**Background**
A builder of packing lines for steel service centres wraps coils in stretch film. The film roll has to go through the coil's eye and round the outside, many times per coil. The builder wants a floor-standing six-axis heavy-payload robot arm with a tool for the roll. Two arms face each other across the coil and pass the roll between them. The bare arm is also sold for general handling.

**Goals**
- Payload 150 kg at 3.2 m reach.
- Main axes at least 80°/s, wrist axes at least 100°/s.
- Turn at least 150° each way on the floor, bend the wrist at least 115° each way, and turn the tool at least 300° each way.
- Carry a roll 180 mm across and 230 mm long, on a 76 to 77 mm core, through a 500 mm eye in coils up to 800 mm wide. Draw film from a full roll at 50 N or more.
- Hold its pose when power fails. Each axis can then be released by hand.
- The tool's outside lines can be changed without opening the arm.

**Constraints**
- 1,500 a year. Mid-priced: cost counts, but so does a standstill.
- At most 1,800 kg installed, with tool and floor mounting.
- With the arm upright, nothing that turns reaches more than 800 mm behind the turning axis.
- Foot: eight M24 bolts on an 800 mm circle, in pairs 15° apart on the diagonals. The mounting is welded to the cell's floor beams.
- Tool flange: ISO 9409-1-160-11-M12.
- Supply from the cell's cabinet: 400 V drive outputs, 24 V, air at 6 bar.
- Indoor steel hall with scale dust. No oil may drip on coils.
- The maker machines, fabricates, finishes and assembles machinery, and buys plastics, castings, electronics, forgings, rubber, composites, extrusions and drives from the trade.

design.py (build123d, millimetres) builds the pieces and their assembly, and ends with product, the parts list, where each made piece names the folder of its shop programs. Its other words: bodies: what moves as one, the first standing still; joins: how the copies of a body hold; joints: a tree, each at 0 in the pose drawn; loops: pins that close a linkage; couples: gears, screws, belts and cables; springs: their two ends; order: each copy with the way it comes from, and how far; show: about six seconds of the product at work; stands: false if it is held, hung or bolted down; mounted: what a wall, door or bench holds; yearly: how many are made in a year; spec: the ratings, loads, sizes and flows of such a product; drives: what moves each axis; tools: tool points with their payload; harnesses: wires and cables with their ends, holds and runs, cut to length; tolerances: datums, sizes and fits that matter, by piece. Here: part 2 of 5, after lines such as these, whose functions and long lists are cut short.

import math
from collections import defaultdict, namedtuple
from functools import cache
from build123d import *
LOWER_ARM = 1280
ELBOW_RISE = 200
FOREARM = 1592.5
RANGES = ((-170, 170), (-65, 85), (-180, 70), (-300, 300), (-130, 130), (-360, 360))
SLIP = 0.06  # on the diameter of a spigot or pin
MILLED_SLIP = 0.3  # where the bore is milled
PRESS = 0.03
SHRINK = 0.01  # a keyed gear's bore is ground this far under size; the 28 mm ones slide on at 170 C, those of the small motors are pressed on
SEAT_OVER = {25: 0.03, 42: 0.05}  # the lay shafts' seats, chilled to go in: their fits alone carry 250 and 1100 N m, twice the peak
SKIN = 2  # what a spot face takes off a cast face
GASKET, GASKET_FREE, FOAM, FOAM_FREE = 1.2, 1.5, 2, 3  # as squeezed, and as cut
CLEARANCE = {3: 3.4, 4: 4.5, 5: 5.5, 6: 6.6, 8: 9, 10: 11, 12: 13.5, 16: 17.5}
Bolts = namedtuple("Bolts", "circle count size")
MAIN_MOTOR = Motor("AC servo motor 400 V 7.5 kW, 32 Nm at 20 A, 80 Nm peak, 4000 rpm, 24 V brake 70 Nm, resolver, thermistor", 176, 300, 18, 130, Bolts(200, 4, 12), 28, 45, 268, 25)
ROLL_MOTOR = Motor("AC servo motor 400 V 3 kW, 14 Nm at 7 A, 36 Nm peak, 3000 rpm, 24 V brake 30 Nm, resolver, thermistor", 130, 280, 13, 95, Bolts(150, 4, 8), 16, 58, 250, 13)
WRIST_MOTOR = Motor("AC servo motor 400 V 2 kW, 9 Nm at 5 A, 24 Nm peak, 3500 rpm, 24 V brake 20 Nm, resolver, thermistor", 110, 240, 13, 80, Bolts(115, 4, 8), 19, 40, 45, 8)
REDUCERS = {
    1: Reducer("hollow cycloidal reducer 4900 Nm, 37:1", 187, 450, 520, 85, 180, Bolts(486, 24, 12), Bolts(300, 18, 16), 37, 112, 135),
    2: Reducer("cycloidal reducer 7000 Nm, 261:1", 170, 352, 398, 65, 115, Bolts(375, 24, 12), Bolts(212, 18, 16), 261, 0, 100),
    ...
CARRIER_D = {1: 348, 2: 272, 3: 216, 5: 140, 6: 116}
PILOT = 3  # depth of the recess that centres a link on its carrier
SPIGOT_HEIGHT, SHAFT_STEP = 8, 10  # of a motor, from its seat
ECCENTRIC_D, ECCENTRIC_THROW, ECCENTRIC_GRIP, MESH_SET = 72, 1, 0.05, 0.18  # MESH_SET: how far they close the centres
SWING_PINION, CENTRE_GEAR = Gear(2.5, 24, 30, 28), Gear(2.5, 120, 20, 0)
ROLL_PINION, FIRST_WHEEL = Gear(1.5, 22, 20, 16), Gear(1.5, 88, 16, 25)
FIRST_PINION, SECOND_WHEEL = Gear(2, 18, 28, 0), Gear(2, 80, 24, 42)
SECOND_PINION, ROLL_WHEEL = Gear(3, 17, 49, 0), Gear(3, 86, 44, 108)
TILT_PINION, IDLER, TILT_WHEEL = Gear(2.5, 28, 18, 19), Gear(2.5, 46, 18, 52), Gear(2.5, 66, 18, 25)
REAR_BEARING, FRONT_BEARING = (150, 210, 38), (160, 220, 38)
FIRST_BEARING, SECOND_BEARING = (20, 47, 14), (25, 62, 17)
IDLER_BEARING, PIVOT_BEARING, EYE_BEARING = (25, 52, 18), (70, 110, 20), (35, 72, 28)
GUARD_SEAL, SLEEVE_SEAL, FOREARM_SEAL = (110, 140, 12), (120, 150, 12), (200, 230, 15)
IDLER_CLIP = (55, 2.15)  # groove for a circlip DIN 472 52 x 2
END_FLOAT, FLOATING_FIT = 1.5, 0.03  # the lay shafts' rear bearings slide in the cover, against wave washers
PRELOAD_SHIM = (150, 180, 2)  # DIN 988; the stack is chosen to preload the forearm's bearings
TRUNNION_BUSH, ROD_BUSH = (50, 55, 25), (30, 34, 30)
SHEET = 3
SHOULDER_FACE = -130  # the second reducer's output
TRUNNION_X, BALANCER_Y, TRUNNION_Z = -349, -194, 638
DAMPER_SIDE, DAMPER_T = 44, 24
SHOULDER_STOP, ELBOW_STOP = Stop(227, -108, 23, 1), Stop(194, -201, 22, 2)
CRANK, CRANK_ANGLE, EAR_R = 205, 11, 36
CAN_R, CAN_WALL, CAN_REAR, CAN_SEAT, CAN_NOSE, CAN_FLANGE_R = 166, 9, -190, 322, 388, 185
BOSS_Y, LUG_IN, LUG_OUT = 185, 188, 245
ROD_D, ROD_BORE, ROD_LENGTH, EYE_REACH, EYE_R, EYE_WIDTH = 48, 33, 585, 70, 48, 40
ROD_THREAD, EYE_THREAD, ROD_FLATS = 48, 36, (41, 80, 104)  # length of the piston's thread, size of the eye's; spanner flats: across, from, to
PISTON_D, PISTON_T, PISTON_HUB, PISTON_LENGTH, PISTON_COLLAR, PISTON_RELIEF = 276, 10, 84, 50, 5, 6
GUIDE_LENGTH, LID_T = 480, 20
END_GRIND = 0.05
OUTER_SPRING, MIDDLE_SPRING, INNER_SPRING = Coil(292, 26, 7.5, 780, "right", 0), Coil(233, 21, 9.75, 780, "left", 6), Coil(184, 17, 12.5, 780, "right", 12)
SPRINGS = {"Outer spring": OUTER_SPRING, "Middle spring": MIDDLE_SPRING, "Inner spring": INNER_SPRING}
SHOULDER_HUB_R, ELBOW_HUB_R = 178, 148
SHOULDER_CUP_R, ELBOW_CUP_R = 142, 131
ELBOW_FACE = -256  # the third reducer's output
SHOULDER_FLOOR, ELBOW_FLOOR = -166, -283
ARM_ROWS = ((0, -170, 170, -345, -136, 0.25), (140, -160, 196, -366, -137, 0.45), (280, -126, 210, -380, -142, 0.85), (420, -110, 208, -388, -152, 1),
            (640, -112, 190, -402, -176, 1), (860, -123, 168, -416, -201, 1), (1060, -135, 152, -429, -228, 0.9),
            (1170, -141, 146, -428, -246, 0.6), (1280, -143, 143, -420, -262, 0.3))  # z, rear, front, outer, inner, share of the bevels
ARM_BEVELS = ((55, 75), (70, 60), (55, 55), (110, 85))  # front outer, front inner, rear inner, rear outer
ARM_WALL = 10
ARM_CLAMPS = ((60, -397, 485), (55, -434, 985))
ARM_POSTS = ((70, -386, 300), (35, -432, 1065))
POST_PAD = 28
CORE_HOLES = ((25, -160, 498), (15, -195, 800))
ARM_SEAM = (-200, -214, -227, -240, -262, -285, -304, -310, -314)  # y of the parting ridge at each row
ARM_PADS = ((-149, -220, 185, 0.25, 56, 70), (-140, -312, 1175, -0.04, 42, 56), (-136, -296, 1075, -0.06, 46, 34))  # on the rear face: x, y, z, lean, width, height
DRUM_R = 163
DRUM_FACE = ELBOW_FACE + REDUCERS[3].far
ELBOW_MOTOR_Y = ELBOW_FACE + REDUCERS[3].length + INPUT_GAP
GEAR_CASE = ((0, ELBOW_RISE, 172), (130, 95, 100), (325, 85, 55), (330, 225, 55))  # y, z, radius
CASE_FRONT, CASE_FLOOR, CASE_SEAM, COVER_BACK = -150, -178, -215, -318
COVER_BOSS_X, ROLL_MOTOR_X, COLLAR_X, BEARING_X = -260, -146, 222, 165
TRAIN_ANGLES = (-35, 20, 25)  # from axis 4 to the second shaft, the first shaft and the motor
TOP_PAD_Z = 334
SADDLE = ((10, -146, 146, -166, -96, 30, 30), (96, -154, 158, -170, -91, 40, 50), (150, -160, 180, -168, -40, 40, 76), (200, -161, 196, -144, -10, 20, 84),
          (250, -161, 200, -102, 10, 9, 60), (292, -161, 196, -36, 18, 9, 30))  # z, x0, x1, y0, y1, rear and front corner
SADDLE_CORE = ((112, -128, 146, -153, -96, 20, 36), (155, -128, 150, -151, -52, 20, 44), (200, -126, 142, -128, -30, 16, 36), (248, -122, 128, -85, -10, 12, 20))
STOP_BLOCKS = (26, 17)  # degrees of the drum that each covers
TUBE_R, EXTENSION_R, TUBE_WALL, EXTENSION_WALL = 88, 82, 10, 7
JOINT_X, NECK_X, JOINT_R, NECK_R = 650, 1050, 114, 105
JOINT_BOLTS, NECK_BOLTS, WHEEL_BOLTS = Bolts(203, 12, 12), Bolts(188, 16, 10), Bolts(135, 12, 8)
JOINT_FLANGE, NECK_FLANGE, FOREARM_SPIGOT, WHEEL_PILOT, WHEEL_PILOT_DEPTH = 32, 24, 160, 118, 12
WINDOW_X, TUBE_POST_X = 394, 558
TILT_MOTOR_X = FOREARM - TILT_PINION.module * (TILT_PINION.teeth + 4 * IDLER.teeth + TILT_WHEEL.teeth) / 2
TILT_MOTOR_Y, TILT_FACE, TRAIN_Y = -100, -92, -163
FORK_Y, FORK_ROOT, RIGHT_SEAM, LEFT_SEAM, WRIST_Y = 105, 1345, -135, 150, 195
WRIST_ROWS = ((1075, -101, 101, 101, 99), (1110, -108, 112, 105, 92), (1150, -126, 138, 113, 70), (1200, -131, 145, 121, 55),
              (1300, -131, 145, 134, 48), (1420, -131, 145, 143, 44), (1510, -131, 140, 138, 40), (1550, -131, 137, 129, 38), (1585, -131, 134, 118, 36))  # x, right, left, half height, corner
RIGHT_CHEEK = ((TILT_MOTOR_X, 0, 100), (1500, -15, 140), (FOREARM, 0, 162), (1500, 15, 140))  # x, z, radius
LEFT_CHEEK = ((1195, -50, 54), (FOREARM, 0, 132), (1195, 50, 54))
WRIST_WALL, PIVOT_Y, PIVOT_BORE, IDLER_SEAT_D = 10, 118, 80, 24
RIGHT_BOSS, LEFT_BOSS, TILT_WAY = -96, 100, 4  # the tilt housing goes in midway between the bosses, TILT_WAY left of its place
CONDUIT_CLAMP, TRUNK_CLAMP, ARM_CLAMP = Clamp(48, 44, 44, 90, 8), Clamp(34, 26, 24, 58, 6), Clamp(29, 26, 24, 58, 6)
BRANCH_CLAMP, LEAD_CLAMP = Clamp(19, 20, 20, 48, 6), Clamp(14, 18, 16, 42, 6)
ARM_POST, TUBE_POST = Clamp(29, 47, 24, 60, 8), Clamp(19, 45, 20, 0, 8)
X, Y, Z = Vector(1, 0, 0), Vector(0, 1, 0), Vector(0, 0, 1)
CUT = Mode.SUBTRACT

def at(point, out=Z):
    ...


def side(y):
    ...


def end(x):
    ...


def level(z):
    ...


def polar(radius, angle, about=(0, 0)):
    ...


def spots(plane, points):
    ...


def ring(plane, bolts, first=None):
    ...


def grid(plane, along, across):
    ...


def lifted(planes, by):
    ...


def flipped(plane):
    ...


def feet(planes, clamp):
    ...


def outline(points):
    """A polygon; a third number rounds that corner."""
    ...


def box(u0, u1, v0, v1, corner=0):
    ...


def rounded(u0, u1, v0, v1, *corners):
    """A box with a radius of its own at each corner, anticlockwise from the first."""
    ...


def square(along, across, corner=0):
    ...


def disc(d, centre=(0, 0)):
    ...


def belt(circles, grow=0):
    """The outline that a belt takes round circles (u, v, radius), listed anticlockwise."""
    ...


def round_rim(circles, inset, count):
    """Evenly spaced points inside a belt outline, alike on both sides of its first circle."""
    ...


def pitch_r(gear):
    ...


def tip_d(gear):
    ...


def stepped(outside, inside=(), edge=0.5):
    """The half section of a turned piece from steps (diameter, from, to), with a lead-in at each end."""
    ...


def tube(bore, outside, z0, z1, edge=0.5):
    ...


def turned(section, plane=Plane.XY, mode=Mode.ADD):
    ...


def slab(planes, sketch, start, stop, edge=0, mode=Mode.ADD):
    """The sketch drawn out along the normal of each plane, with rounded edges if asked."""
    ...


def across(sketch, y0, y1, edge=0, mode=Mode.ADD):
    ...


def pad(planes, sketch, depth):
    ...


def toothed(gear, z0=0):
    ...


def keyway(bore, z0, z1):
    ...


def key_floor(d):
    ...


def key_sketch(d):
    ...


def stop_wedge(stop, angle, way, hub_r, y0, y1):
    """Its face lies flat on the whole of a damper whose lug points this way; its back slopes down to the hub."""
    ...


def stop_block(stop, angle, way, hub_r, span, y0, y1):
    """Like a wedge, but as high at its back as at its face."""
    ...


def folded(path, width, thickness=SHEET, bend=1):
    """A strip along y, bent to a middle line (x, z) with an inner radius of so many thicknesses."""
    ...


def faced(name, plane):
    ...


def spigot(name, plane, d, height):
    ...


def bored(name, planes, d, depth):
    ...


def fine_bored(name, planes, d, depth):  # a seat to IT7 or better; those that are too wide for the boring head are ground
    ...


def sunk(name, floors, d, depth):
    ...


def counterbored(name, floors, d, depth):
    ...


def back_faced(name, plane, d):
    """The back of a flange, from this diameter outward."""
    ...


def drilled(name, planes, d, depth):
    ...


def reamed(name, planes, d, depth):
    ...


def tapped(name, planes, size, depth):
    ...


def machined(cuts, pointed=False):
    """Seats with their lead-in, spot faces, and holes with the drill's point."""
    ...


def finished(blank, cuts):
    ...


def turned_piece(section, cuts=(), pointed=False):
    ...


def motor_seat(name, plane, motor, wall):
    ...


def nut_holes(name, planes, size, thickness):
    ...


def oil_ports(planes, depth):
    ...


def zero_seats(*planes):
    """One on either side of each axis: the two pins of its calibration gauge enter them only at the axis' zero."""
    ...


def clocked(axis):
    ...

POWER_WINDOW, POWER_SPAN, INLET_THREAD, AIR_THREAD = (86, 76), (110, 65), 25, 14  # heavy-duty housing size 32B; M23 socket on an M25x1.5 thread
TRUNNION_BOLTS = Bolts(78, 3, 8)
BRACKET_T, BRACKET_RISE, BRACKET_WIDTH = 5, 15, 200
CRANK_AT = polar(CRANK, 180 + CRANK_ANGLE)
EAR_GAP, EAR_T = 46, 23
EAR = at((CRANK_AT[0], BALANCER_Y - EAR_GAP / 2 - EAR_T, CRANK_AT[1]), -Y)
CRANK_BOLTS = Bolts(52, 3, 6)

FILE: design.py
SHOULDER_HUB, ELBOW_HUB = at((0, SHOULDER_FACE + PILOT, 0), Y), at((0, ELBOW_FACE + PILOT, LOWER_ARM), Y)
SHOULDER_CUP, ELBOW_CUP = at((0, SHOULDER_FLOOR, 0), -Y), at((0, ELBOW_FLOOR, LOWER_ARM), -Y)
CLAMP_SEATS = [Plane(point, Z, -Y) for point in ARM_CLAMPS]
POST_SEATS = [Plane(point, Z, -Y) for point in ARM_POSTS]
ELBOW_DAMPERS = [at((way * ELBOW_STOP.lug, ELBOW_STOP.y, LOWER_ARM - ELBOW_STOP.radius), X * way) for way in (-1, 1)]
ARM_BOSSES = [at((x, y, z), Y) for y, z in ((-142, 415), (-159, 580)) for x in (-38, 88)]
ARM_CUTS = [
    faced("shoulder hub", SHOULDER_HUB), fine_bored("shoulder pilot", SHOULDER_HUB, CARRIER_D[2], PILOT), faced("elbow hub", ELBOW_HUB), fine_bored("elbow pilot", ELBOW_HUB, CARRIER_D[3], PILOT),
    faced("shoulder screw ring", SHOULDER_CUP), faced("elbow screw ring", ELBOW_CUP), faced("clamp pad", CLAMP_SEATS[1]),
    sunk("ear", [EAR], 68, 2), fine_bored("crank pin bore", EAR, EYE_BEARING[0], 86),
    drilled("shoulder screws", ring(SHOULDER_CUP, REDUCERS[2].out), CLEARANCE[16], 38), drilled("elbow screws", ring(ELBOW_CUP, REDUCERS[3].out), CLEARANCE[12], 29),
    tapped("crank pin screws", ring(EAR, CRANK_BOLTS), 6, 12), tapped("conduit clamps", feet(CLAMP_SEATS, CONDUIT_CLAMP), 8, 36),
    drilled("cable posts", feet(POST_SEATS, ARM_POST), CLEARANCE[8], POST_PAD + 1), tapped("damper screws", ELBOW_DAMPERS, 8, 14),
    tapped("threads for equipment", ARM_BOSSES, 8, 10), clocked(2), clocked(3), zero_seats(at((0, SHOULDER_FACE - 20, -SHOULDER_HUB_R), -Z), at((-ELBOW_HUB_R, ELBOW_FACE - 11, LOWER_ARM), -X))]


def arm_section(row, wall=0, seam=None):
    z, rear, front, outer, inner, share = row
    rear, front, outer, inner = rear + wall, front - wall, outer + wall, inner - wall
    (a, b), (c, d), (e, f), (g, h) = [(u * share - wall * 0.3 * share, v * share - wall * 0.3 * share) for u, v in ARM_BEVELS]
    corners = [(front - a, outer), (front, outer + b), (front, inner - d), (front - c, inner), (rear + e, inner), (rear, inner - f), (rear, outer + h), (rear + g, outer)]
    corners = [(*corner, (42 - wall) * share) for corner in corners]
    ridge = [(rear, seam + 5), (rear - 1.5, seam + 2), (rear - 1.5, seam - 2), (rear, seam - 5)] if seam else []
    return level(z) * outline(corners[:6] + ridge + corners[6:])


@cache
def lower_arm_casting():
    with BuildPart() as room:
        loft([arm_section(row, ARM_WALL) for row in ARM_ROWS])
        across(disc(2 * SHOULDER_CUP_R + 36), -500, 0, mode=CUT)
        across(disc(2 * ELBOW_CUP_R + 30, (0, LOWER_ARM)), -500, 0, mode=CUT)
        across(disc(2 * DRUM_R + 40, (0, LOWER_ARM)), ELBOW_FACE - 14, 0, mode=CUT)
        across(box(-250, -128, -10, 120, 20), -500, 0, mode=CUT)
        slab(Plane.YZ, outline([(-208, -180), (-386, 300), (-500, 300), (-500, -180)]), -250, 250, mode=CUT)
        slab(Plane.YZ, outline([(-322, 1432), (-421, 1040), (-500, 1040), (-500, 1432)]), -250, 250, mode=CUT)
    with BuildPart() as arm:
        loft([arm_section(row, seam=y) for row, y in zip(ARM_ROWS, ARM_SEAM)])
        slab(ELBOW_HUB, disc(2 * DRUM_R + 12), -4, 80, mode=CUT)
        turned([(0, 0), (SHOULDER_HUB_R - 8, 0), (SHOULDER_HUB_R, -6), (SHOULDER_HUB_R, -225), (SHOULDER_CUP_R + 8, -245), (0, -245)], SHOULDER_HUB)
        turned([(0, 0), (ELBOW_HUB_R, 0), (ELBOW_HUB_R, -145), (ELBOW_CUP_R + 6, -168), (0, -168)], ELBOW_HUB)
        slab(Plane.YZ, outline([(-222, -180), (-400, 300), (-500, 300), (-500, -180)]), -250, 250, mode=CUT)  # slanted rims
        slab(Plane.YZ, outline([(-336, 1432), (-435, 1040), (-500, 1040), (-500, 1432)]), -250, 250, mode=CUT)
        ears = belt([(*CRANK_AT, EAR_R), (*polar(120, 215), 45), (*polar(120, 150), 45)])
        across(ears, EAR.origin.Y - 2, BALANCER_Y - EAR_GAP / 2)
        across(ears, BALANCER_Y + EAR_GAP / 2, SHOULDER_FACE - 8)
        sweep = belt([(*CRANK_AT, EYE_R + 7), (*polar(150, 295, CRANK_AT), ROD_D / 2)])  # room for the rod with the arm far forward
        across(sweep, BALANCER_Y - EAR_GAP / 2, BALANCER_Y + EAR_GAP / 2, mode=CUT)
        slab(EAR, disc(104), 2, 120, mode=CUT)
        with BuildPart():  # wedges that meet the dampers of axis 2, clear of the reducer
            for limit, way, root in zip(RANGES[1], (1, -1), (-186, -169)):
                stop_wedge(SHOULDER_STOP, way * SHOULDER_STOP.overrun - limit, way, SHOULDER_HUB_R, root, SHOULDER_STOP.y + DAMPER_SIDE / 2 - 1)
            slab(SHOULDER_HUB, disc(REDUCERS[2].body + 10), -9, 60, mode=CUT)
        with BuildPart():  # lugs and pads
            slab(Plane.YZ, outline([(-236, 1010), (-179, 1058, 8), (-179, 1109, 4), (-246, 1109)]), -ELBOW_STOP.lug, ELBOW_STOP.lug)  # damper lug of axis 3
            pad(CLAMP_SEATS, square(50, 112, 12), 26)
            for boss in ARM_BOSSES:
                turned([(0, 0), (11, 0, 2), (15, -16), (0, -16)], boss)
            for x, y, z, lean, width, height in ARM_PADS:
                slab(Plane((x, y, z), Y, (-1, 0, lean)), square(width, height, 10), -7, 3, 2)
        add(room.part, mode=CUT)
        pad(POST_SEATS, square(30, 86, 12), POST_PAD)
        with BuildPart(mode=CUT):  # cups and openings
            for cup, radius, bolts in ((SHOULDER_CUP, SHOULDER_CUP_R, REDUCERS[2].out), (ELBOW_CUP, ELBOW_CUP_R, REDUCERS[3].out)):
                inner, outer = bolts.circle / 2 - 14, bolts.circle / 2 + 14
                turned([(0, -6), (inner - 4, -6), (inner, 0), (outer, 0), (outer + 3, -4), (radius, -4, 8), (radius, 260), (0, 260)], cup)
            slab(SHOULDER_HUB, disc(176), -10, 1)
            slab(ELBOW_HUB, disc(150), -10, 1)
            slab(Plane.XY, box(-60, 95, -312, -200, 40), 80, 200)  # the harness enters and leaves by the cups
            slab(Plane.XY, box(-55, 75, -388, -296, 36), LOWER_ARM - 190, LOWER_ARM - 80)
            slab([Plane(place, Z, Y) for place in CORE_HOLES], belt([(-24, 0, 27), (24, 0, 27)]), -30, 20)
    return arm.part


def make_lower_arm():
    return finished(lower_arm_casting(), ARM_CUTS)


# ---- Balancer: z along the rod, from the trunnions

LID_BOLTS, RING_BOLTS, LID_PILOT, RING_SEAT = Bolts(344, 8, 12), Bolts(78, 3, 6), 314, 60
CAN_MOUTH = at((0, 0, CAN_REAR), -Z)
CAN_BOSSES = [at((0, way * BOSS_Y, 0), Y * way) for way in (-1, 1)]
CAN_CUTS = [faced("mouth", CAN_MOUTH), bored("lid pilot", CAN_MOUTH, LID_PILOT, 8), tapped("lid screws", ring(CAN_MOUTH, LID_BOLTS), 12, 22),
            faced("nose", level(CAN_NOSE)), fine_bored("guide ring seat", level(CAN_NOSE), RING_SEAT, 42), tapped("guide ring screws", ring(level(CAN_NOSE), RING_BOLTS), 6, 12),
            *(faced("trunnion boss", boss) for boss in CAN_BOSSES), *(fine_bored("bush seat", boss, TRUNNION_BUSH[1], TRUNNION_BUSH[2]) for boss in CAN_BOSSES)]


def spring_pilot(coil):
    return coil.outside - 2 * coil.wire - 3


@cache
def can_casting():
    inner = CAN_R - CAN_WALL
    with BuildPart() as can:
        turned([(0, CAN_REAR), (CAN_FLANGE_R, CAN_REAR), (CAN_FLANGE_R, CAN_REAR + 34, 5), (CAN_R, CAN_REAR + 42, 8), (CAN_R, 336, 22), (132, 338), (128, 354, 8),
                (92, 356), (86, 378, 10), (50, 380), (48, CAN_NOSE), (0, CAN_NOSE)])
        for boss in CAN_BOSSES:
            turned([(0, 0), (44, 0), (48, -14), (64, -40), (0, -40)], boss)
        across(belt([(-CAN_R - 10, 110, 22), (-CAN_R + 14, 80, 12), (-CAN_R + 14, 140, 12)]), -9, 9)  # lifting eye
        across(disc(22, (-CAN_R - 12, 110)), -10, 10, mode=CUT)
        turned([(0, CAN_REAR), (inner - 5, CAN_REAR), (inner - 5, CAN_REAR + 20), (inner, CAN_REAR + 40), (inner, 326, 13), (121, 328), (117, 344, 4), (81, 346),
                (75, 368, 4), (43, 369, 4), (42, 348), (0, 348)], mode=CUT)
        seats = [(coil.outside / 2 + 2, CAN_SEAT + coil.step) for coil in reversed(SPRINGS.values())]
        steps = [(r, z - drop) for r, z in seats for drop in (0, MIDDLE_SPRING.step)]
        rib = outline([(40, 350), (66, seats[0][1]), *steps, (160, steps[-1][1]), (160, CAN_SEAT), (155, 329), (124, 332), (120, 347), (84, 350), (78, 371), (40, 372)])
        slab([Plane(Rot(0, 0, 45 * (k + 0.5)) * Plane.XZ.location) for k in range(8)], rib, -4, 4)  # their steps seat and centre the springs
        slab(CAN_BOSSES, disc(100), -32, -26)
    return can.part


def make_balancer_can():
    return finished(can_casting(), CAN_CUTS)


LID_UNDER, LID_BOSS, BAR_GRIP, CAP_BOLTS = at((0, 0, 0), -Z), 30, 17, Bolts(134, 4, 8)
LID_CUTS = [spigot("spigot", LID_UNDER, LID_PILOT - MILLED_SLIP, 6), faced("spigot end", LID_UNDER.offset(6)), bored("guide bar seat", LID_UNDER.offset(6), ROD_BUSH[0] + 0.1, 14),
            sunk("screw faces", ring(level(LID_T - 2), LID_BOLTS), 22, 4), faced("cap seat", level(LID_BOSS)), sunk("bar screw face", [level(BAR_GRIP)], 30, LID_BOSS - BAR_GRIP),
            drilled("lid screws", ring(level(LID_T - 2), LID_BOLTS), CLEARANCE[12], LID_T), drilled("bar screw", [level(BAR_GRIP)], CLEARANCE[12], 12),
            tapped("cap screws", ring(level(LID_BOSS), CAP_BOLTS), 8, 15)]


@cache
def lid_casting():
    pilot = (LID_PILOT - MILLED_SLIP) / 2
    return turned_piece([(0, -6), (34, -6), (40, 6), (138, 4), (143, -6), (pilot, -6), (pilot, 0), (CAN_FLANGE_R, 0), (CAN_FLANGE_R - 1, LID_T, 5),
                         (82, LID_T), (80, LID_BOSS, 2), (0, LID_BOSS)])


def make_balancer_lid():
    return finished(lid_casting(), LID_CUTS)


def make_lid_cap():
    with BuildPart() as cap:
        slab(Plane.XY, disc(CAP_BOLTS.circle + 22), 0, SHEET)
        slab(ring(Plane.XY, CAP_BOLTS), disc(CLEARANCE[8]), 0, SHEET, mode=CUT)
    return cap.part


# The rod's end is tightened against a collar in the piston, and the eye's shoulder against the rod.
# A dowel locks each thread; its hole is drilled and reamed through both pieces once they are tight
MIDDLE_SEAT, INNER_SEAT = PISTON_T + MIDDLE_SPRING.step, PISTON_T + INNER_SPRING.step
PISTON_STEPS = [(PISTON_D, 0, PISTON_T), (spring_pilot(OUTER_SPRING), PISTON_T, MIDDLE_SEAT), (spring_pilot(MIDDLE_SPRING), MIDDLE_SEAT, INNER_SEAT),
                (spring_pilot(INNER_SPRING), INNER_SEAT, 28), (PISTON_HUB, 28, PISTON_LENGTH)]
PISTON = stepped(PISTON_STEPS, [(ROD_BUSH[1] + 2, 0, PISTON_COLLAR), (ROD_D, PISTON_COLLAR, PISTON_LENGTH)], 1)
PISTON_PIN, EYE_PIN = at((PISTON_HUB / 2, 0, 37), X), at((ROD_D / 2, 0, -EYE_REACH - 28), X)
PISTON_CUTS = [reamed("lock pin", [PISTON_PIN], 8, 21)]
GUIDE_RING = stepped([(RING_SEAT - 0.15, -36, 0), (94, 0, 6)], [(ROD_D + 0.3, -36, 6)], 1)
GUIDE_RING_CUTS = [drilled("screws", ring(level(6), RING_BOLTS), CLEARANCE[6], 7)]
TRUNNION_PIN = stepped([(TRUNNION_BUSH[0] - SLIP, BOSS_Y - LUG_OUT - 24, 0), (106, 0, 12)], edge=1)
TRUNNION_PIN_CUTS = [sunk("screw heads", ring(level(4), TRUNNION_BOLTS), 15, 8), drilled("screws", ring(level(4), TRUNNION_BOLTS), CLEARANCE[8], 5)]
CRANK_PIN = stepped([(EYE_BEARING[0] - 0.02, -85, 0), (66, 0, 6)], edge=1)
CRANK_PIN_CUTS = [drilled("screws", ring(level(6), CRANK_BOLTS), CLEARANCE[6], 7)]
EYE_SPACER = tube(EYE_BEARING[0] + 0.2, 44, 0, (EAR_GAP - EYE_BEARING[2]) / 2 - 0.1)  # faced to suit the cast gap between the ears
ROD_EYE = [(0, -EYE_REACH - 40), (16.5, -EYE_REACH - 40), (18, -EYE_REACH - 38.5), (18, -EYE_REACH), (25, -EYE_REACH), (25, -62), (EYE_R, -24, 40), (EYE_R, EYE_R, 38), (0, EYE_R)]
EYE_FACE = at((0, -EYE_WIDTH / 2, 0), -Y)
EYE_CUTS = [fine_bored("bearing seat", EYE_FACE, EYE_BEARING[1], (EYE_WIDTH + EYE_BEARING[2]) / 2), sunk("shoulder", [EYE_FACE.offset(-EYE_WIDTH - 0.5)], 64, 7)]
ROD_CUTS = [reamed("bush seat", [at((0, 0, 0), -Z)], ROD_BUSH[1], 2 * ROD_BUSH[2]), drilled("thread relief", [level(ROD_LENGTH)], EYE_THREAD + 0.5, 7),
            reamed("lock pins", [at((ROD_D / 2, 0, z), X) for z in (PISTON_PIN.origin.Z - PISTON_COLLAR, ROD_LENGTH + EYE_REACH + EYE_PIN.origin.Z)], 8, 9),
            tapped("eye thread", [level(ROD_LENGTH - 7)], EYE_THREAD, 39), drilled("vent", [at((ROD_D / 2, 0, 70), X)], 4, 9)]
ROD_FLAT_FACES = [Plane((0, way * ROD_FLATS[0] / 2, 0), Z, Y * way) for way in (-1, 1)]
EYE_PIN_CUTS = [reamed("lock pin", [EYE_PIN.offset((EYE_THREAD - ROD_D) / 2)], 8, 20)]
GUIDE_BAR_CUTS = [tapped("end thread", [at((0, 0, 0), -Z)], 12, 26)]


def make_piston():
    with BuildPart() as piston:
        turned(PISTON)
        slab(level(PISTON_COLLAR), disc(ROD_D + 0.5), 0, PISTON_RELIEF, mode=CUT)
        machined(PISTON_CUTS)
    return piston.part


def make_guide_ring():
    return turned_piece(GUIDE_RING, GUIDE_RING_CUTS)


def make_trunnion_pin():
    return turned_piece(TRUNNION_PIN, TRUNNION_PIN_CUTS)


def make_crank_pin():
    return turned_piece(CRANK_PIN, CRANK_PIN_CUTS)


def make_eye_spacer():
    return turned_piece(EYE_SPACER)


def make_piston_rod():
    with BuildPart() as rod:
        turned(tube(ROD_BORE, ROD_D, 0, ROD_LENGTH, 0))
        slab(ROD_FLAT_FACES, box(*ROD_FLATS[1:], -ROD_D / 2, ROD_D / 2), 0, ROD_D, mode=CUT)
        machined(ROD_CUTS)
    return rod.part


def make_guide_bar():
    return turned_piece(stepped([(ROD_BUSH[0], 0, GUIDE_LENGTH)], edge=0), GUIDE_BAR_CUTS)


def make_rod_eye():
    with BuildPart() as eye:
        turned(ROD_EYE)
        slab([EYE_FACE, flipped(EYE_FACE).offset(EYE_WIDTH)], square(200, 200), 0, EYE_R, mode=CUT)
        machined(EYE_CUTS + EYE_PIN_CUTS)
    return eye.part


def spring_room(coil):
    return turned_piece(tube(coil.outside - 2 * coil.wire, coil.outside, END_GRIND, END_GRIND + SPRING_FITTED, 0))


def make_outer_spring():
    return spring_room(OUTER_SPRING)

def make_middle_spring():
    return spring_room(MIDDLE_SPRING)


def make_inner_spring():
    return spring_room(INNER_SPRING)


# ---- Elbow housing and the gearing of axis 4

ROLL_AXIS = at((0, 0, ELBOW_RISE), X)
SECOND_AT = polar(pitch_r(ROLL_WHEEL) + pitch_r(SECOND_PINION) - MESH_SET, TRAIN_ANGLES[0], (0, ELBOW_RISE))
FIRST_AT = polar(pitch_r(SECOND_WHEEL) + pitch_r(FIRST_PINION), TRAIN_ANGLES[1], SECOND_AT)
ROLL_MOTOR_AT = polar(pitch_r(FIRST_WHEEL) + pitch_r(ROLL_PINION), TRAIN_ANGLES[2], FIRST_AT)
LAY_SHAFTS = ((FIRST_AT, FIRST_BEARING), (SECOND_AT, SECOND_BEARING))
ECCENTRIC_AT = polar(-ECCENTRIC_THROW, TRAIN_ANGLES[1], SECOND_AT)  # in line with the first shaft, whose mesh the setting leaves alone
LAY_SEATS = ((FIRST_AT, FIRST_BEARING[1]), (ECCENTRIC_AT, ECCENTRIC_D))
ROLL_SEAT = Plane((ROLL_MOTOR_X, *ROLL_MOTOR_AT), -Z, X)
ELBOW_SEAT = at((0, ELBOW_MOTOR_Y, 0), Y)
DRUM = at((0, DRUM_FACE, 0), -Y)
CASE_HOLES = round_rim(GEAR_CASE, 11, 14)
CASE_DOWELS = round_rim(GEAR_CASE, 11, 28)[1::14]
CASE_LUG, CASE_LUG_T = round_rim(GEAR_CASE, -8, 28)[5], 16
COVER_SEAM, COVER_GRIP = CASE_SEAM, 31  # metal on metal, with anaerobic flange sealant
TOP_SEAT = at((0, 30, TOP_PAD_Z))
TOP_HOLES = [(x, y) for x in (-45, 108) for y in (1, 33)]
TOP_SCREWS = spots(TOP_SEAT, TOP_HOLES)
TOP_WIDTH, TOP_REAR, SKIRT_FRONT, SKIRT_DROP = 220, -130, 120, 40  # the bracket's skirt hangs down on the right
SKIRT_HOLES = spots(side(-TOP_WIDTH / 2 - BRACKET_T), [(x, 16 - SKIRT_DROP) for x in (-98, 103)])
SKIRT_SCREWS = [Plane(TOP_SEAT.location * hole.location) for hole in SKIRT_HOLES]
ELBOW_CLAMPS = [Plane((172, -140, 318), Y, Z), Plane((172, 140, 215), -Z, Y)]
CASE_CLAMP = Plane((-184, 215, -2), -X, -Z)
ELBOW_PORTS = spots(at((0, ELBOW_MOTOR_Y, 0), Y), [(-45, 116), (45, 116)])
DRUM_BOSS, DRUM_EAR = at((-168, -118, -100), -X), at((0, -128, -186), -Y)  # the ear carries the screw that closes the gauge's thread


def rearward(x, points):
    return [at((x, *point), -X) for point in points]


HOUSING_CUTS = [
    faced("drum", DRUM), fine_bored("third reducer pilot", DRUM, REDUCERS[3].body, 46), tapped("third reducer screws", ring(DRUM, REDUCERS[3].case), 12, 23),
    *motor_seat("motor 3", ELBOW_SEAT, MAIN_MOTOR, 34), *motor_seat("motor 4", ROLL_SEAT, ROLL_MOTOR, 28),
    faced("cover seam", at((CASE_SEAM, 0, 0), -X)), faced("bearing bosses", at((CASE_FLOOR, 0, 0), -X)),
    fine_bored("rear bearing seat", flipped(ROLL_AXIS.offset(CASE_FLOOR)), *REAR_BEARING[1:]),
    fine_bored("first shaft seat", rearward(CASE_FLOOR, [FIRST_AT]), *FIRST_BEARING[1:]), fine_bored("eccentric seat", rearward(CASE_FLOOR, [ECCENTRIC_AT]), ECCENTRIC_D, SECOND_BEARING[2]),
    faced("collar", ROLL_AXIS.offset(COLLAR_X)), fine_bored("seal seat", ROLL_AXIS.offset(COLLAR_X), *FOREARM_SEAL[1:]),
    fine_bored("front bearing seat", ROLL_AXIS.offset(COLLAR_X - FOREARM_SEAL[2]), FRONT_BEARING[1], COLLAR_X - FOREARM_SEAL[2] - BEARING_X),
    tapped("cover screws", rearward(CASE_SEAM, CASE_HOLES), 8, 16), reamed("cover dowels", rearward(CASE_SEAM, CASE_DOWELS), 8, 14),
    tapped("bracket screws", TOP_SCREWS + SKIRT_SCREWS, 8, 16), tapped("clamp screws", feet(ELBOW_CLAMPS, ARM_CLAMP) + feet([CASE_CLAMP], BRANCH_CLAMP), 6, 14),
    tapped("gauge thread", [DRUM_EAR], 8, 23), oil_ports(ELBOW_PORTS, 36), zero_seats(DRUM_BOSS, at((COLLAR_X - 32, 0, ELBOW_RISE + 128)))]


@cache
def elbow_housing_casting():
    with BuildPart() as housing:
        turned([(0, -160), (146, -160), (138, -142, 10), (97, -112, 20), (97, 108, 30), (128, 148, 15), (128, COLLAR_X - 5), (123, COLLAR_X), (0, COLLAR_X)], ROLL_AXIS)
        loft([end(x) * belt(GEAR_CASE, grow) for x, grow in ((CASE_SEAM, 0), (CASE_FRONT - 12, -1), (CASE_FRONT - 3, -5), (CASE_FRONT, -13))], ruled=True)
        drum = ELBOW_MOTOR_Y - 4 - DRUM_FACE
        turned([(0, 0), (DRUM_R, 0), (DRUM_R + 2, -drum, 14), (0, -drum)], DRUM)
        loft([level(z) * rounded(*sizes, 9, 9) for z, *sizes in SADDLE])
        with BuildPart():  # blocks that meet the dampers of axis 3, clear of the reducer
            for limit, way, span in zip(RANGES[2], (1, -1), STOP_BLOCKS):
                stop_block(ELBOW_STOP, 180 + way * ELBOW_STOP.overrun - limit, way, DRUM_R, span, ELBOW_STOP.y - DAMPER_SIDE / 3, -100)
            slab(DRUM, disc(2 * ELBOW_STOP.radius - DAMPER_SIDE), -7, 40, mode=CUT)
            turned([(160, -95), (230, -95), (230, -48)], DRUM, CUT)
        with BuildPart():  # gussets, lugs and pads
            for x in (-127, 127):  # gussets either side of motor 3
                slab(end(x), outline([(-100, -85), (-84, -85), (70, 112, 10), (70, 150), (-100, 150)]), -9, 9)
            pad(TOP_SCREWS, disc(28), 70)
            for x, y, z in (hole.origin for hole in SKIRT_SCREWS):
                slab(end(x), outline([(y, z + 13, 4), (y, z - 14), (-74, 255), (-36, 286), (y + 28, z + 13, 6)]), -12, 12)
            pad(rearward(CASE_SEAM, [CASE_LUG]), disc(36), CASE_LUG_T)
            slab(Plane.YZ, disc(30, CASE_LUG), CASE_SEAM + 8, -125)  # rib from the lug to the gusset
            turned([(0, 0), (16, 0, 3), (20, -60), (0, -60)], DRUM_BOSS)
            pad(DRUM_EAR, belt([(0, 0, 15), (0, 32, 26)]), 20)
            slab(end(172), outline([(-60, 262), (-110, 240), (-182, 304, 4), (-182, 318), (-60, 318)]), -16, 16)  # arm for the harness clamp
            pad(ELBOW_CLAMPS[0], square(32, 80, 8), 22)
            pad(ELBOW_CLAMPS[1], square(32, 80, 8), 32)
            pad(CASE_CLAMP, square(28, 68, 8), 26)
            pad(ELBOW_SEAT, square(168, 168, 12), 8)
            pad(ELBOW_PORTS, disc(36), 8)
            pad(ROLL_SEAT, square(128, 128, 10), 8)
        slab(Plane.YZ, belt(GEAR_CASE, -22), CASE_SEAM - 1, CASE_FRONT - 13, mode=CUT)
        slab(ROLL_AXIS, disc(244), CASE_FLOOR, CASE_FRONT - 5)
        slab(ROLL_SEAT, square(128, 128, 10), -26, -8)
        for (middle, seat), (centre, (_, outside, width)) in zip(LAY_SEATS, LAY_SHAFTS):
            slab(Plane.YZ, disc(seat + 18, middle), CASE_FLOOR, CASE_FRONT - 5)
            slab(Plane.YZ, disc(outside - 10, centre), CASE_FLOOR, CASE_FLOOR + width + 2, mode=CUT)
        turned([(0, -180), (98, -180), (98, -132), (84, -112), (84, 112), (102, 152), (102, 230), (0, 230)], ROLL_AXIS, CUT)
        slab(DRUM, disc(268), -74, 1, mode=CUT)
        with BuildPart(mode=CUT):  # the saddle is cored from the tube
            loft([level(z) * rounded(*sizes, 9, 9) for z, *sizes in SADDLE_CORE], ruled=True)
            slab(DRUM, disc(300), -200, 0, mode=CUT)
    return housing.part


def make_elbow_housing():
    return finished(elbow_housing_casting(), HOUSING_CUTS)


GUIDE_SEAT = at((COVER_BACK - 4, 0, ELBOW_RISE), -X)
GUIDE_BOLTS = Bolts(166, 3, 5)
SLEEVE_SEAL_X = -288
COVER_PORTS = rearward(COVER_BACK - 4, [(320, 222), (60, 82)])
GEAR_COVER_CUTS = [
    faced("seam", end(COVER_SEAM)), faced("bearing bosses", end(COVER_BOSS_X)), faced("seal boss", end(SLEEVE_SEAL_X)),
    fine_bored("first shaft seat", at((COVER_BOSS_X, *FIRST_AT), X), FIRST_BEARING[1] + FLOATING_FIT, FIRST_BEARING[2] + END_FLOAT),
    fine_bored("eccentric seat", at((COVER_BOSS_X, *ECCENTRIC_AT), X), ECCENTRIC_D, SECOND_BEARING[2] + END_FLOAT),
    bored("seal seat", ROLL_AXIS.offset(SLEEVE_SEAL_X), *SLEEVE_SEAL[1:]), faced("guide seat", GUIDE_SEAT),
    sunk("screw notches", rearward(COVER_SEAM - COVER_GRIP, CASE_HOLES), 21, 72), drilled("screws", rearward(COVER_SEAM - COVER_GRIP, CASE_HOLES), CLEARANCE[8], COVER_GRIP + 1),
    reamed("dowels", spots(end(COVER_SEAM), CASE_DOWELS), 8, 11), tapped("guide screws", ring(GUIDE_SEAT, GUIDE_BOLTS), 5, 12), oil_ports(COVER_PORTS, 22),
    tapped("jacking thread", spots(end(COVER_SEAM), [CASE_LUG]), 8, CASE_LUG_T + 3)]


@cache
def gear_cover_casting():
    rows = ((COVER_SEAM + 1, -24), (COVER_SEAM - 14, -24), (COVER_SEAM - 26, -12), (COVER_BACK + 28, -15), (COVER_BACK + 12, -30))
    with BuildPart() as room:
        loft([end(x) * belt(GEAR_CASE, grow) for x, grow in rows], ruled=True)
        slab(spots(Plane.YZ, CASE_HOLES), disc(33), COVER_BACK, COVER_SEAM + 1, mode=CUT)
        for (middle, seat), (_, (_, outside, width)) in zip(LAY_SEATS, LAY_SHAFTS):
            turned([(0, -width - 4), (outside / 2 - 6, -width - 4), (outside / 2 - 5, 0), (seat / 2 + 9, 0), (seat / 2 + 12, -60), (0, -60)], at((COVER_BOSS_X, *middle), X), CUT)
        turned([(0, 0), (90, 0), (94, -30), (0, -30)], ROLL_AXIS.offset(SLEEVE_SEAL_X), CUT)
    with BuildPart() as cover:
        loft([end(COVER_SEAM) * belt(GEAR_CASE), end(COVER_BACK) * belt(GEAR_CASE, -7)], ruled=True)
        fillet(cover.edges().group_by(Axis.X)[0], 26)
        turned([(0, 0), (94, 0), (98, -8), (0, -8)], GUIDE_SEAT)
        pad(end(COVER_SEAM), disc(36, CASE_LUG), CASE_LUG_T)
        for port in COVER_PORTS:
            turned([(0, 0), (17, 0), (20, -14), (0, -14)], port)
        add(room.part, mode=CUT)
        turned([(0, 1), (63, 1), (65, -40), (0, -40)], GUIDE_SEAT, CUT)
    return cover.part


def make_gear_cover():
    return finished(gear_cover_casting(), GEAR_COVER_CUTS)


LINER_WALL, LINER_LENGTH, LINER_R, LINER_FLANGE_R, LINER_LIP = 3, 150, 52, 92, 16  # a drafted sleeve with a rolled lip
CABLE_GUIDE = [(LINER_R - 1.5, -LINER_LENGTH), (LINER_R, LINER_LIP - LINER_WALL, 11), (71, LINER_LIP - LINER_WALL, 5), (72, 0, 4), (LINER_FLANGE_R, 0),
               (LINER_FLANGE_R - 0.2, LINER_WALL, 1), (74.8, LINER_WALL, 1.5), (73.8, LINER_LIP, 8), (LINER_R - LINER_WALL, LINER_LIP, 14), (LINER_R - LINER_WALL - 1.5, -LINER_LENGTH)]
CABLE_GUIDE_CUTS = [drilled("screws", ring(level(LINER_WALL), GUIDE_BOLTS), CLEARANCE[5], LINER_WALL + 1)]


def make_cable_guide():
    return turned_piece(CABLE_GUIDE, CABLE_GUIDE_CUTS)


PANEL_X, PANEL_TOP = 142, 136  # the upright plate that carries the air fittings
TOP_PATH = [(TOP_REAR, BRACKET_T / 2), (PANEL_X, BRACKET_T / 2), (PANEL_X, PANEL_TOP)]
PANEL = end(PANEL_X + BRACKET_T / 2)
TOP_CLAMPS = [Plane((75, -37, BRACKET_T), Y, Z), at((-106, 50, BRACKET_T))]
JUNCTION_SEAT, VALVE_SEAT, REGULATOR_SEAT = at((-45, -70, BRACKET_T)), at((36, 88, BRACKET_T)), spots(PANEL, [(66, 78)])[0]
JUNCTION_SPAN, VALVE_SPAN, REGULATOR_SPAN = 96, 134, 60
UNIONS, PANEL_EARTH = spots(PANEL, [(-88 + 32 * k, 114) for k in range(4)]), spots(PANEL, [(-24, 62)])[0]
TOP_BRACKET_CUTS = [nut_holes("conduit clamps", feet(TOP_CLAMPS, CONDUIT_CLAMP), 8, BRACKET_T),
                    nut_holes("junction box, valves and regulator", grid(JUNCTION_SEAT, JUNCTION_SPAN, 0) + grid(VALVE_SEAT, VALVE_SPAN, 0) + grid(REGULATOR_SEAT, REGULATOR_SPAN, 0), 6, BRACKET_T),
                    nut_holes("earth screw", [PANEL_EARTH], 6, BRACKET_T)]


def make_top_bracket():
    knee = (-TOP_WIDTH / 2, -BRACKET_T)
    with BuildPart() as bracket:
        folded(TOP_PATH, TOP_WIDTH, BRACKET_T)
        slab(Plane.YZ, (disc(4 * BRACKET_T, knee) - disc(2 * BRACKET_T, knee)) & box(-TOP_WIDTH, knee[0], knee[1], TOP_WIDTH), TOP_REAR, SKIRT_FRONT)
        slab(side(knee[0] - BRACKET_T), box(TOP_REAR, SKIRT_FRONT, -SKIRT_DROP, -BRACKET_T), 0, BRACKET_T)
        slab(spots(Plane.XY, TOP_HOLES) + SKIRT_HOLES, belt([(0, v, CLEARANCE[8] / 2) for v in (-1.5, 1.5)]), 0, BRACKET_T, mode=CUT)  # slots, as its pads are left as cast
        slab(UNIONS, disc(AIR_THREAD + 0.5), -BRACKET_T, 0, mode=CUT)
        machined(TOP_BRACKET_CUTS)
    return bracket.part


# The lay shafts and the wheel lie along z, at their x in the housing
ROLL_WHEEL_X, SECOND_WHEEL_X, FIRST_WHEEL_X = -226, -254, -202
FIRST_PINION_X, SECOND_PINION_X = SECOND_WHEEL_X - 2, SECOND_WHEEL_X + SECOND_WHEEL.width
FIRST_SEAT, SECOND_SEAT = (wheel.bore + SEAT_OVER[wheel.bore] for wheel in (FIRST_WHEEL, SECOND_WHEEL))
SHIM_X, WHEEL_RING_X, WHEEL_END = CASE_FLOOR - PRELOAD_SHIM[2], CASE_FLOOR + 6, CASE_FLOOR + WHEEL_PILOT_DEPTH - 1
FIRST_SHAFT = stepped([(20.01, COVER_BOSS_X - 13, COVER_BOSS_X), (26, COVER_BOSS_X, FIRST_PINION_X), (tip_d(FIRST_PINION), FIRST_PINION_X, -228), (30, -228, FIRST_WHEEL_X),
                       (FIRST_SEAT, FIRST_WHEEL_X, CASE_FLOOR), (20.01, CASE_FLOOR, CASE_FLOOR + 13)])
SECOND_SHAFT = stepped([(25.01, COVER_BOSS_X - 16, COVER_BOSS_X), (SECOND_SEAT, COVER_BOSS_X, SECOND_PINION_X), (tip_d(SECOND_PINION), SECOND_PINION_X, -181),
                        (33, -181, CASE_FLOOR), (25.01, CASE_FLOOR, CASE_FLOOR + 16)])
ROLL_WHEEL_BLANK = stepped([(SLEEVE_SEAL[0], -304, ROLL_WHEEL_X), (tip_d(ROLL_WHEEL), ROLL_WHEEL_X, ROLL_WHEEL_X + ROLL_WHEEL.width),
                            (PRELOAD_SHIM[1], ROLL_WHEEL_X + ROLL_WHEEL.width, SHIM_X), (PRELOAD_SHIM[0] - 0.4, SHIM_X, CASE_FLOOR),
                            (WHEEL_PILOT - SLIP, CASE_FLOOR, WHEEL_END)], [(ROLL_WHEEL.bore, -304, WHEEL_END)], 1)
WHEEL_SINK = 12
WHEEL_SCREWS = ring(at((0, 0, ROLL_WHEEL_X + WHEEL_SINK), -Z), WHEEL_BOLTS)
WHEEL_DOWELS = spots(level(CASE_FLOOR), [polar(WHEEL_BOLTS.circle / 2, angle) for angle in (0, 120, 210)])
ROLL_WHEEL_CUTS = [counterbored("screw heads", WHEEL_SCREWS, 14, WHEEL_SINK), drilled("screws", WHEEL_SCREWS, CLEARANCE[8], CASE_FLOOR - ROLL_WHEEL_X - WHEEL_SINK + 1),
                   reamed("dowels", WHEEL_DOWELS, 8, 13)]
GEAR_HUBS = {SWING_PINION: (44, 8), ROLL_PINION: (27, 28), TILT_PINION: (36, TILT_MOTOR_Y - SHAFT_STEP - TRAIN_Y), SECOND_WHEEL: (70, 4)}  # diameter, length
ECCENTRIC = tube(SECOND_BEARING[1] - 2 * ECCENTRIC_THROW - 2, ECCENTRIC_D + ECCENTRIC_GRIP, 0, SECOND_BEARING[2])
ECCENTRIC_CUTS = [fine_bored("bearing seat", at((ECCENTRIC_THROW, 0, SECOND_BEARING[2])), SECOND_BEARING[1] + FLOATING_FIT, SECOND_BEARING[2] + 0.5),
                  drilled("mark of the thick side", [at((3 - ECCENTRIC_D / 2, 0, SECOND_BEARING[2]))], 2, 3)]


def ground_bore(gear):
    return gear.bore if gear is IDLER else gear.bore - SHRINK  # the idler's bearing is 0.02 tight, as in an N6 seat


IDLER_BLANK = stepped([(68, -7, 0), (tip_d(IDLER), 0, IDLER.width), (68, IDLER.width, IDLER.width + 3)], [(ground_bore(IDLER), -7, IDLER.width), (46, IDLER.width, IDLER.width + 3)])


def gear_blank(gear):
    if gear in GEAR_HUBS:
        d, length = GEAR_HUBS[gear]
        return stepped([(d, -length, 0), (tip_d(gear), 0, gear.width)], [(ground_bore(gear), -length, gear.width)])
    return IDLER_BLANK if gear is IDLER else tube(ground_bore(gear), tip_d(gear), 0, gear.width)


def spur_gear(gear):
    with BuildPart() as wheel:
        turned(gear_blank(gear))
        toothed(gear)
        if gear is IDLER:
            slab(Plane.XY, disc(IDLER_CLIP[0]), -IDLER_CLIP[1], 0, mode=CUT)
        else:
            keyway(gear.bore, -100, 100)
    return wheel.part


def key_seat(wheel, wheel_z):
    return at((key_floor(wheel.bore), 0, wheel_z + (wheel.width - GEAR_HUBS.get(wheel, (0, 0))[1]) / 2), X)


def lay_shaft(section, pinion, pinion_z, wheel, wheel_z):
    with BuildPart() as shaft:
        turned(section)
        toothed(pinion, pinion_z)
        slab(key_seat(wheel, wheel_z), key_sketch(wheel.bore), 0, 6, mode=CUT)
    return shaft.part


def make_first_shaft():
    return lay_shaft(FIRST_SHAFT, FIRST_PINION, FIRST_PINION_X, FIRST_WHEEL, FIRST_WHEEL_X)


def make_second_shaft():
    return lay_shaft(SECOND_SHAFT, SECOND_PINION, SECOND_PINION_X, SECOND_WHEEL, SECOND_WHEEL_X)


def make_eccentric_ring():
    return turned_piece(ECCENTRIC, ECCENTRIC_CUTS)


def make_roll_wheel():
    with BuildPart() as wheel:
        turned(ROLL_WHEEL_BLANK)
        toothed(ROLL_WHEEL, ROLL_WHEEL_X)
        o_ring_groove(WHEEL_PILOT, WHEEL_RING_X)  # its ring keeps the oil out of the cable bore
        machined(ROLL_WHEEL_CUTS)
    return wheel.part


def make_swing_pinion():
    return spur_gear(SWING_PINION)


def make_roll_pinion():
    return spur_gear(ROLL_PINION)


def make_first_wheel():
    return spur_gear(FIRST_WHEEL)


def make_second_wheel():
    return spur_gear(SECOND_WHEEL)


def make_tilt_pinion():
    return spur_gear(TILT_PINION)


def make_idler():
    return spur_gear(IDLER)


def make_tilt_wheel():
    return spur_gear(TILT_WHEEL)


# ---- Forearm

SHAFT_END, SHAFT_FRONT = at((CASE_FLOOR, 0, 0), -X), end(JOINT_X)
SHAFT_SHOULDER, SHAFT_BORE = BEARING_X + FRONT_BEARING[2], 110
SHAFT_SEATS = ((REAR_BEARING[0] + PRESS, CASE_FLOOR, CASE_FLOOR + 42), (FRONT_BEARING[0] + PRESS, BEARING_X - 3, SHAFT_SHOULDER), (FOREARM_SEAL[0], SHAFT_SHOULDER + 4, COLLAR_X + 4))
WINDOW = ((WINDOW_X - 52, 0, 22), (WINDOW_X - 20, -3, 32), (WINDOW_X + 40, -3, 32), (WINDOW_X + 40, 3, 32), (WINDOW_X - 20, 3, 32))
OVAL = ((WINDOW_X - 84, 0, 14), (WINDOW_X - 35, -16, 30), (WINDOW_X + 64, -13, 33), (WINDOW_X + 64, 13, 33), (WINDOW_X - 35, 16, 30))
OVAL_T = 4
OVAL_SCREWS = [at((WINDOW_X + x, -TUBE_R - rise, z), -Y) for x, z, rise in ((-86, 0, 3), (83, -18, 1.5), (83, 18, 1.5))]
OUTLET_SCREWS = [Plane(Rot(180, 0, 0) * hole.location) for hole in OVAL_SCREWS]
TUBE_POST_SEAT, POST_BEAD = at((TUBE_POST_X, -TUBE_R - 2, 0), -Y), ((-9, 0, 17), (5, 0, 17))
JOINT_BACK = back_faced("screw seat", at((JOINT_X - JOINT_FLANGE, 0, 0), -X), 2 * TUBE_R + 7)
NECK_BACK = back_faced("screw seat", at((NECK_X - NECK_FLANGE, 0, 0), -X), 2 * EXTENSION_R + 7)
JOINT_SCREWS, NECK_SCREWS = ring(*JOINT_BACK.planes, JOINT_BOLTS), ring(*NECK_BACK.planes, NECK_BOLTS)
JOINT_DOWEL, NECK_DOWEL = at((JOINT_X, 0, JOINT_BOLTS.circle / 2), X), at((NECK_X, 0, NECK_BOLTS.circle / 2), X)
SHAFT_DOWELS = [flipped(Plane(Plane.YZ.location * hole.location)) for hole in WHEEL_DOWELS]
STAND_OFF_X, STAND_OFF_FOOT = 585, 10
STAND_OFF = Pos(STAND_OFF_X, 0, 0) * Rot(-90, 0, 0)
STAND_OFF_FEET = [Plane(Rot(angle, 0, 0) * Pos(0, 0, TUBE_R)) for angle in (-40, 40)]
STAND_OFF_SCREWS = [Plane(STAND_OFF * foot.location) for foot in STAND_OFF_FEET]
SHAFT_ZERO = at((COLLAR_X + 32, 0, TUBE_R + 5))
SHAFT_CUTS = [
    faced("rear end", SHAFT_END), fine_bored("wheel pilot", SHAFT_END, WHEEL_PILOT, WHEEL_PILOT_DEPTH), tapped("wheel screws", ring(SHAFT_END, WHEEL_BOLTS), 8, 18),
    faced("flange", SHAFT_FRONT), bored("extension pilot", SHAFT_FRONT, FOREARM_SPIGOT, 7),
    JOINT_BACK, drilled("flange screws", JOINT_SCREWS, CLEARANCE[12], JOINT_FLANGE + 1),
    zero_seats(SHAFT_ZERO), reamed("dowels", [JOINT_DOWEL, *SHAFT_DOWELS], 8, 14), tapped("cover screws", OVAL_SCREWS + OUTLET_SCREWS, 5, 20), drilled("cable post", [TUBE_POST_SEAT], CLEARANCE[8], 21),
    tapped("stand-off screws", STAND_OFF_SCREWS, 6, TUBE_WALL + 4)]


@cache
def forearm_shaft_casting():
    rear, front, land = [[(d / 2, x0), (d / 2, x1)] for d, x0, x1 in SHAFT_SEATS]
    bore, back = TUBE_R - TUBE_WALL, JOINT_X - JOINT_FLANGE - SKIN
    with BuildPart() as shaft:
        turned([(SHAFT_BORE / 2, CASE_FLOOR), *rear, (71, -128), (71, 140), *front, (FOREARM_SEAL[0] / 2 - 2, SHAFT_SHOULDER), *land,
                (TUBE_R, COLLAR_X + 10), (TUBE_R, back, 3), (JOINT_R, back, 4), (JOINT_R, JOINT_X),
                (bore, JOINT_X), (bore, 260, 30), (58, 170, 30), (58, -120), (SHAFT_BORE / 2, -135)], Plane.YZ)
        across(belt(WINDOW), -100, 100, mode=CUT)
        pad(TUBE_POST_SEAT, disc(36), 20)
        pad(SHAFT_ZERO, disc(22), 10)
        slab(TUBE_POST_SEAT, belt(POST_BEAD), -10, 4, 2)
        slab(TUBE_POST_SEAT, belt(POST_BEAD, -6), 0, 4, mode=CUT)
    return shaft.part


def make_forearm_shaft():
    return finished(forearm_shaft_casting(), SHAFT_CUTS)


def oval_shell(window):
    with BuildPart() as shell:
        loft([side(-70) * belt(OVAL, 0.3), side(-95) * belt(OVAL, -0.3)], ruled=True)
        turned(tube(2 * TUBE_R, 2 * (TUBE_R + OVAL_T), 200, 600, 0), Plane.YZ, Mode.INTERSECT)
        for hole in OVAL_SCREWS:
            turned([(0, -10), (2.75, -10), (2.75, 0), (5, 0), (5.5, 8), (0, 8)], hole, CUT)
        if window:
            loft([side(-70) * belt(WINDOW, -1), side(-95) * belt(WINDOW, 2)], ruled=True, mode=CUT)
    return shell.part


def make_oval_cover():
    return oval_shell(window=False)


def make_conduit_outlet():
    return oval_shell(window=True)


EXTENSION_REAR, EXTENSION_FRONT = at((JOINT_X, 0, 0), -X), end(NECK_X)
RIM_THREADS = [at((JOINT_X + 16, *polar(JOINT_R, angle)), (0, *polar(1, angle))) for angle in (30, 150, 210, 330)]
EXTENSION_CUTS = [
    *(cut for face in (EXTENSION_REAR, EXTENSION_FRONT) for cut in (faced("spigot end", face.offset(6)), spigot("spigot", face, FOREARM_SPIGOT - MILLED_SLIP, 6))),
    tapped("rear screws", ring(EXTENSION_REAR, JOINT_BOLTS), 12, 21), NECK_BACK, drilled("front screws", NECK_SCREWS, CLEARANCE[10], NECK_FLANGE + 1),
    reamed("dowels", [flipped(JOINT_DOWEL), NECK_DOWEL], 8, 14), tapped("threads for holders", RIM_THREADS, 8, 10)]


@cache
def extension_casting():
    pilot, bore, back = (FOREARM_SPIGOT - MILLED_SLIP) / 2, EXTENSION_R - EXTENSION_WALL, NECK_X - NECK_FLANGE - SKIN
    with BuildPart() as extension:
        turned([(bore, JOINT_X - 6), (pilot, JOINT_X - 6), (pilot, JOINT_X), (JOINT_R, JOINT_X), (JOINT_R, JOINT_X + 36, 7), (EXTENSION_R + 2, JOINT_X + 42, 14),
                (EXTENSION_R, back, 3), (NECK_R, back, 4), (NECK_R, NECK_X), (pilot, NECK_X), (pilot, NECK_X + 6), (bore, NECK_X + 6)], Plane.YZ)
    return extension.part


def make_extension():
    return finished(extension_casting(), EXTENSION_CUTS)


# ---- Wrist

NECK = at((NECK_X, 0, 0), -X)
TILT_SEAT = Plane((TILT_MOTOR_X, TILT_MOTOR_Y, 0), X, Y)
TILT_CASE_SEAT = at((FOREARM, TILT_FACE - REDUCERS[5].near, 0), -Y)
IDLER_XS = [TILT_MOTOR_X + pitch_r(TILT_PINION) + pitch_r(IDLER) * k for k in (1, 3)]
IDLER_SEATS = spots(side(RIGHT_SEAM), [(x, 0) for x in IDLER_XS])
PIVOT_SEAT = at((FOREARM, PIVOT_Y, 0), Y)
PIVOT_BOLTS = Bolts(102, 6, 6)
RIGHT_RIM, LEFT_HOLES = round_rim(RIGHT_CHEEK, 16, 240), round_rim((*LEFT_CHEEK[1:], LEFT_CHEEK[0]), 10, 10)
RIGHT_HOLES = [RIGHT_RIM[way * mark] for way in (-1, 1) for mark in (3, 13, 20, 27, 39, 50, 66, 75, 84, 94, 104, 115)]  # closer together round the two ends


def leftward(y, points):
    return [at((x, y, z), Y) for x, z in points]


WRIST_CUTS = [
    faced("neck", NECK), bored("extension pilot", NECK, FOREARM_SPIGOT, 7), tapped("neck screws", ring(NECK, NECK_BOLTS), 10, 19), reamed("dowel", [flipped(NECK_DOWEL)], 8, 14),
    faced("gear cover seam", side(RIGHT_SEAM)), sunk("reducer flange seat", [TILT_CASE_SEAT], REDUCERS[5].flange + 4, 4), fine_bored("reducer pilot", TILT_CASE_SEAT, REDUCERS[5].body, 19),
    tapped("reducer screws", ring(TILT_CASE_SEAT, REDUCERS[5].case), 8, 11), fine_bored("idler pin seats", IDLER_SEATS, IDLER_SEAT_D, 8), tapped("idler screws", lifted(IDLER_SEATS, -8), 10, 16),
    *motor_seat("motor 5", TILT_SEAT, WRIST_MOTOR, 18), faced("cable cover seam", at((0, LEFT_SEAM, 0), Y)), faced("pivot seat", PIVOT_SEAT), fine_bored("pivot bore", PIVOT_SEAT, PIVOT_BORE, PIVOT_Y - LEFT_BOSS + 1),
    tapped("pivot screws", ring(PIVOT_SEAT, PIVOT_BOLTS), 6, 12), tapped("gear cover screws", spots(side(RIGHT_SEAM), RIGHT_HOLES), 8, 16),
    tapped("cable cover screws", leftward(LEFT_SEAM, LEFT_HOLES), 6, 14), tapped("clamp screws", feet([WRIST_CLAMP := at((1385, PIVOT_Y + 8, 55), Y)], LEAD_CLAMP), 6, 14),
    zero_seats(at((FOREARM, PIVOT_Y + 4, LEFT_CHEEK[1][2])))]


@cache
def wrist_housing_casting():
    wall = WRIST_WALL
    with BuildPart() as housing:
        loft([end(x) * box(right, left, -half, half, corner) for x, right, left, half, corner in WRIST_ROWS])
        turned([(0, NECK_X), (NECK_R, NECK_X), (NECK_R, NECK_X + 42, 10), (92, NECK_X + 62), (0, NECK_X + 62)], Plane.YZ)
        loft([side(y) * belt(RIGHT_CHEEK, grow) for y, grow in ((RIGHT_SEAM, 0), (-FORK_Y - 7, 0), (-FORK_Y + 1, -7))], ruled=True)
        loft([side(y) * belt(LEFT_CHEEK, grow) for y, grow in ((LEFT_SEAM, 0), (FORK_Y + 7, 0), (FORK_Y - 1, -7))], ruled=True)
        slab(Plane.XY, box(FORK_ROOT, 1900, -FORK_Y, FORK_Y, 45), -200, 200, mode=CUT)
        across(box(NECK_X, 1900, -200, 200), -WRIST_Y, RIGHT_SEAM, mode=CUT)
        across(disc(240, (FOREARM, 0)), -FORK_Y - 2, RIGHT_BOSS)
        across(disc(140, (FOREARM, 0)), LEFT_BOSS, FORK_Y + 2)
        with BuildPart(mode=CUT):  # motor room, gear chamber and cable chamber
            room = [(1085, -78, 78, 78, 76), (1120, -96, 107, 97, 77), (1160, -104, 130, 105, 57), (1240, -104, 136, 117, 42), (FORK_ROOT - wall, -104, 136, 128, 38)]
            loft([end(x) * box(right, left, -half, half, corner) for x, right, left, half, corner in room], ruled=True)
            slab(NECK, disc(2 * (EXTENSION_R - EXTENSION_WALL)), -60, 1)
            across(belt(RIGHT_CHEEK, -30), RIGHT_SEAM - 1, -117)
            across(belt(LEFT_CHEEK, -20), FORK_Y + wall, LEFT_SEAM + 1)
            slab(TILT_SEAT, square(150, 150, 30), -3, 230)
        with BuildPart():  # pads
            pad(TILT_SEAT, square(96, 96, 6), 8)
            slab(ring(TILT_SEAT, WRIST_MOTOR.bolts), disc(20), -24, -8)  # these keep the motor's threads out of the oil
            pad(IDLER_SEATS, disc(46), 32)
            pad(PIVOT_SEAT, disc(122), 8)
            pad(WRIST_CLAMP, square(24, 60, 8), 16)
    return housing.part


def make_wrist_housing():
    return finished(wrist_housing_casting(), WRIST_CUTS)


RIGHT_COVER_Y, LEFT_COVER_Y = RIGHT_SEAM - GASKET, LEFT_SEAM + GASKET

RIGHT_HEADS, LEFT_HEADS = spots(side(RIGHT_COVER_Y - 25), RIGHT_HOLES), leftward(LEFT_COVER_Y + 12, LEFT_HOLES)
RIGHT_JACKS = spots(side(RIGHT_COVER_Y - 25), [RIGHT_RIM[mark] for mark in (-8, -99, 89)])
WRIST_PORTS = spots(side(-WRIST_Y + 2), [(1396, 68), (1520, -96)])
WRIST_GEAR_COVER_CUTS = [faced("seam", at((0, RIGHT_COVER_Y, 0), Y)), sunk("screw heads", RIGHT_HEADS, 19, 30), drilled("screws", RIGHT_HEADS, CLEARANCE[8], 26),
                         sunk("jacking holes", RIGHT_JACKS, 13, 25), tapped("jacking threads", RIGHT_JACKS, 8, 28),
                         sunk("oil port faces", WRIST_PORTS, 27, 3), oil_ports(WRIST_PORTS, 20), drilled("blind holes", grid(at((1445, -WRIST_Y, -15), -Y), 70, 60), 5, 2.5)]
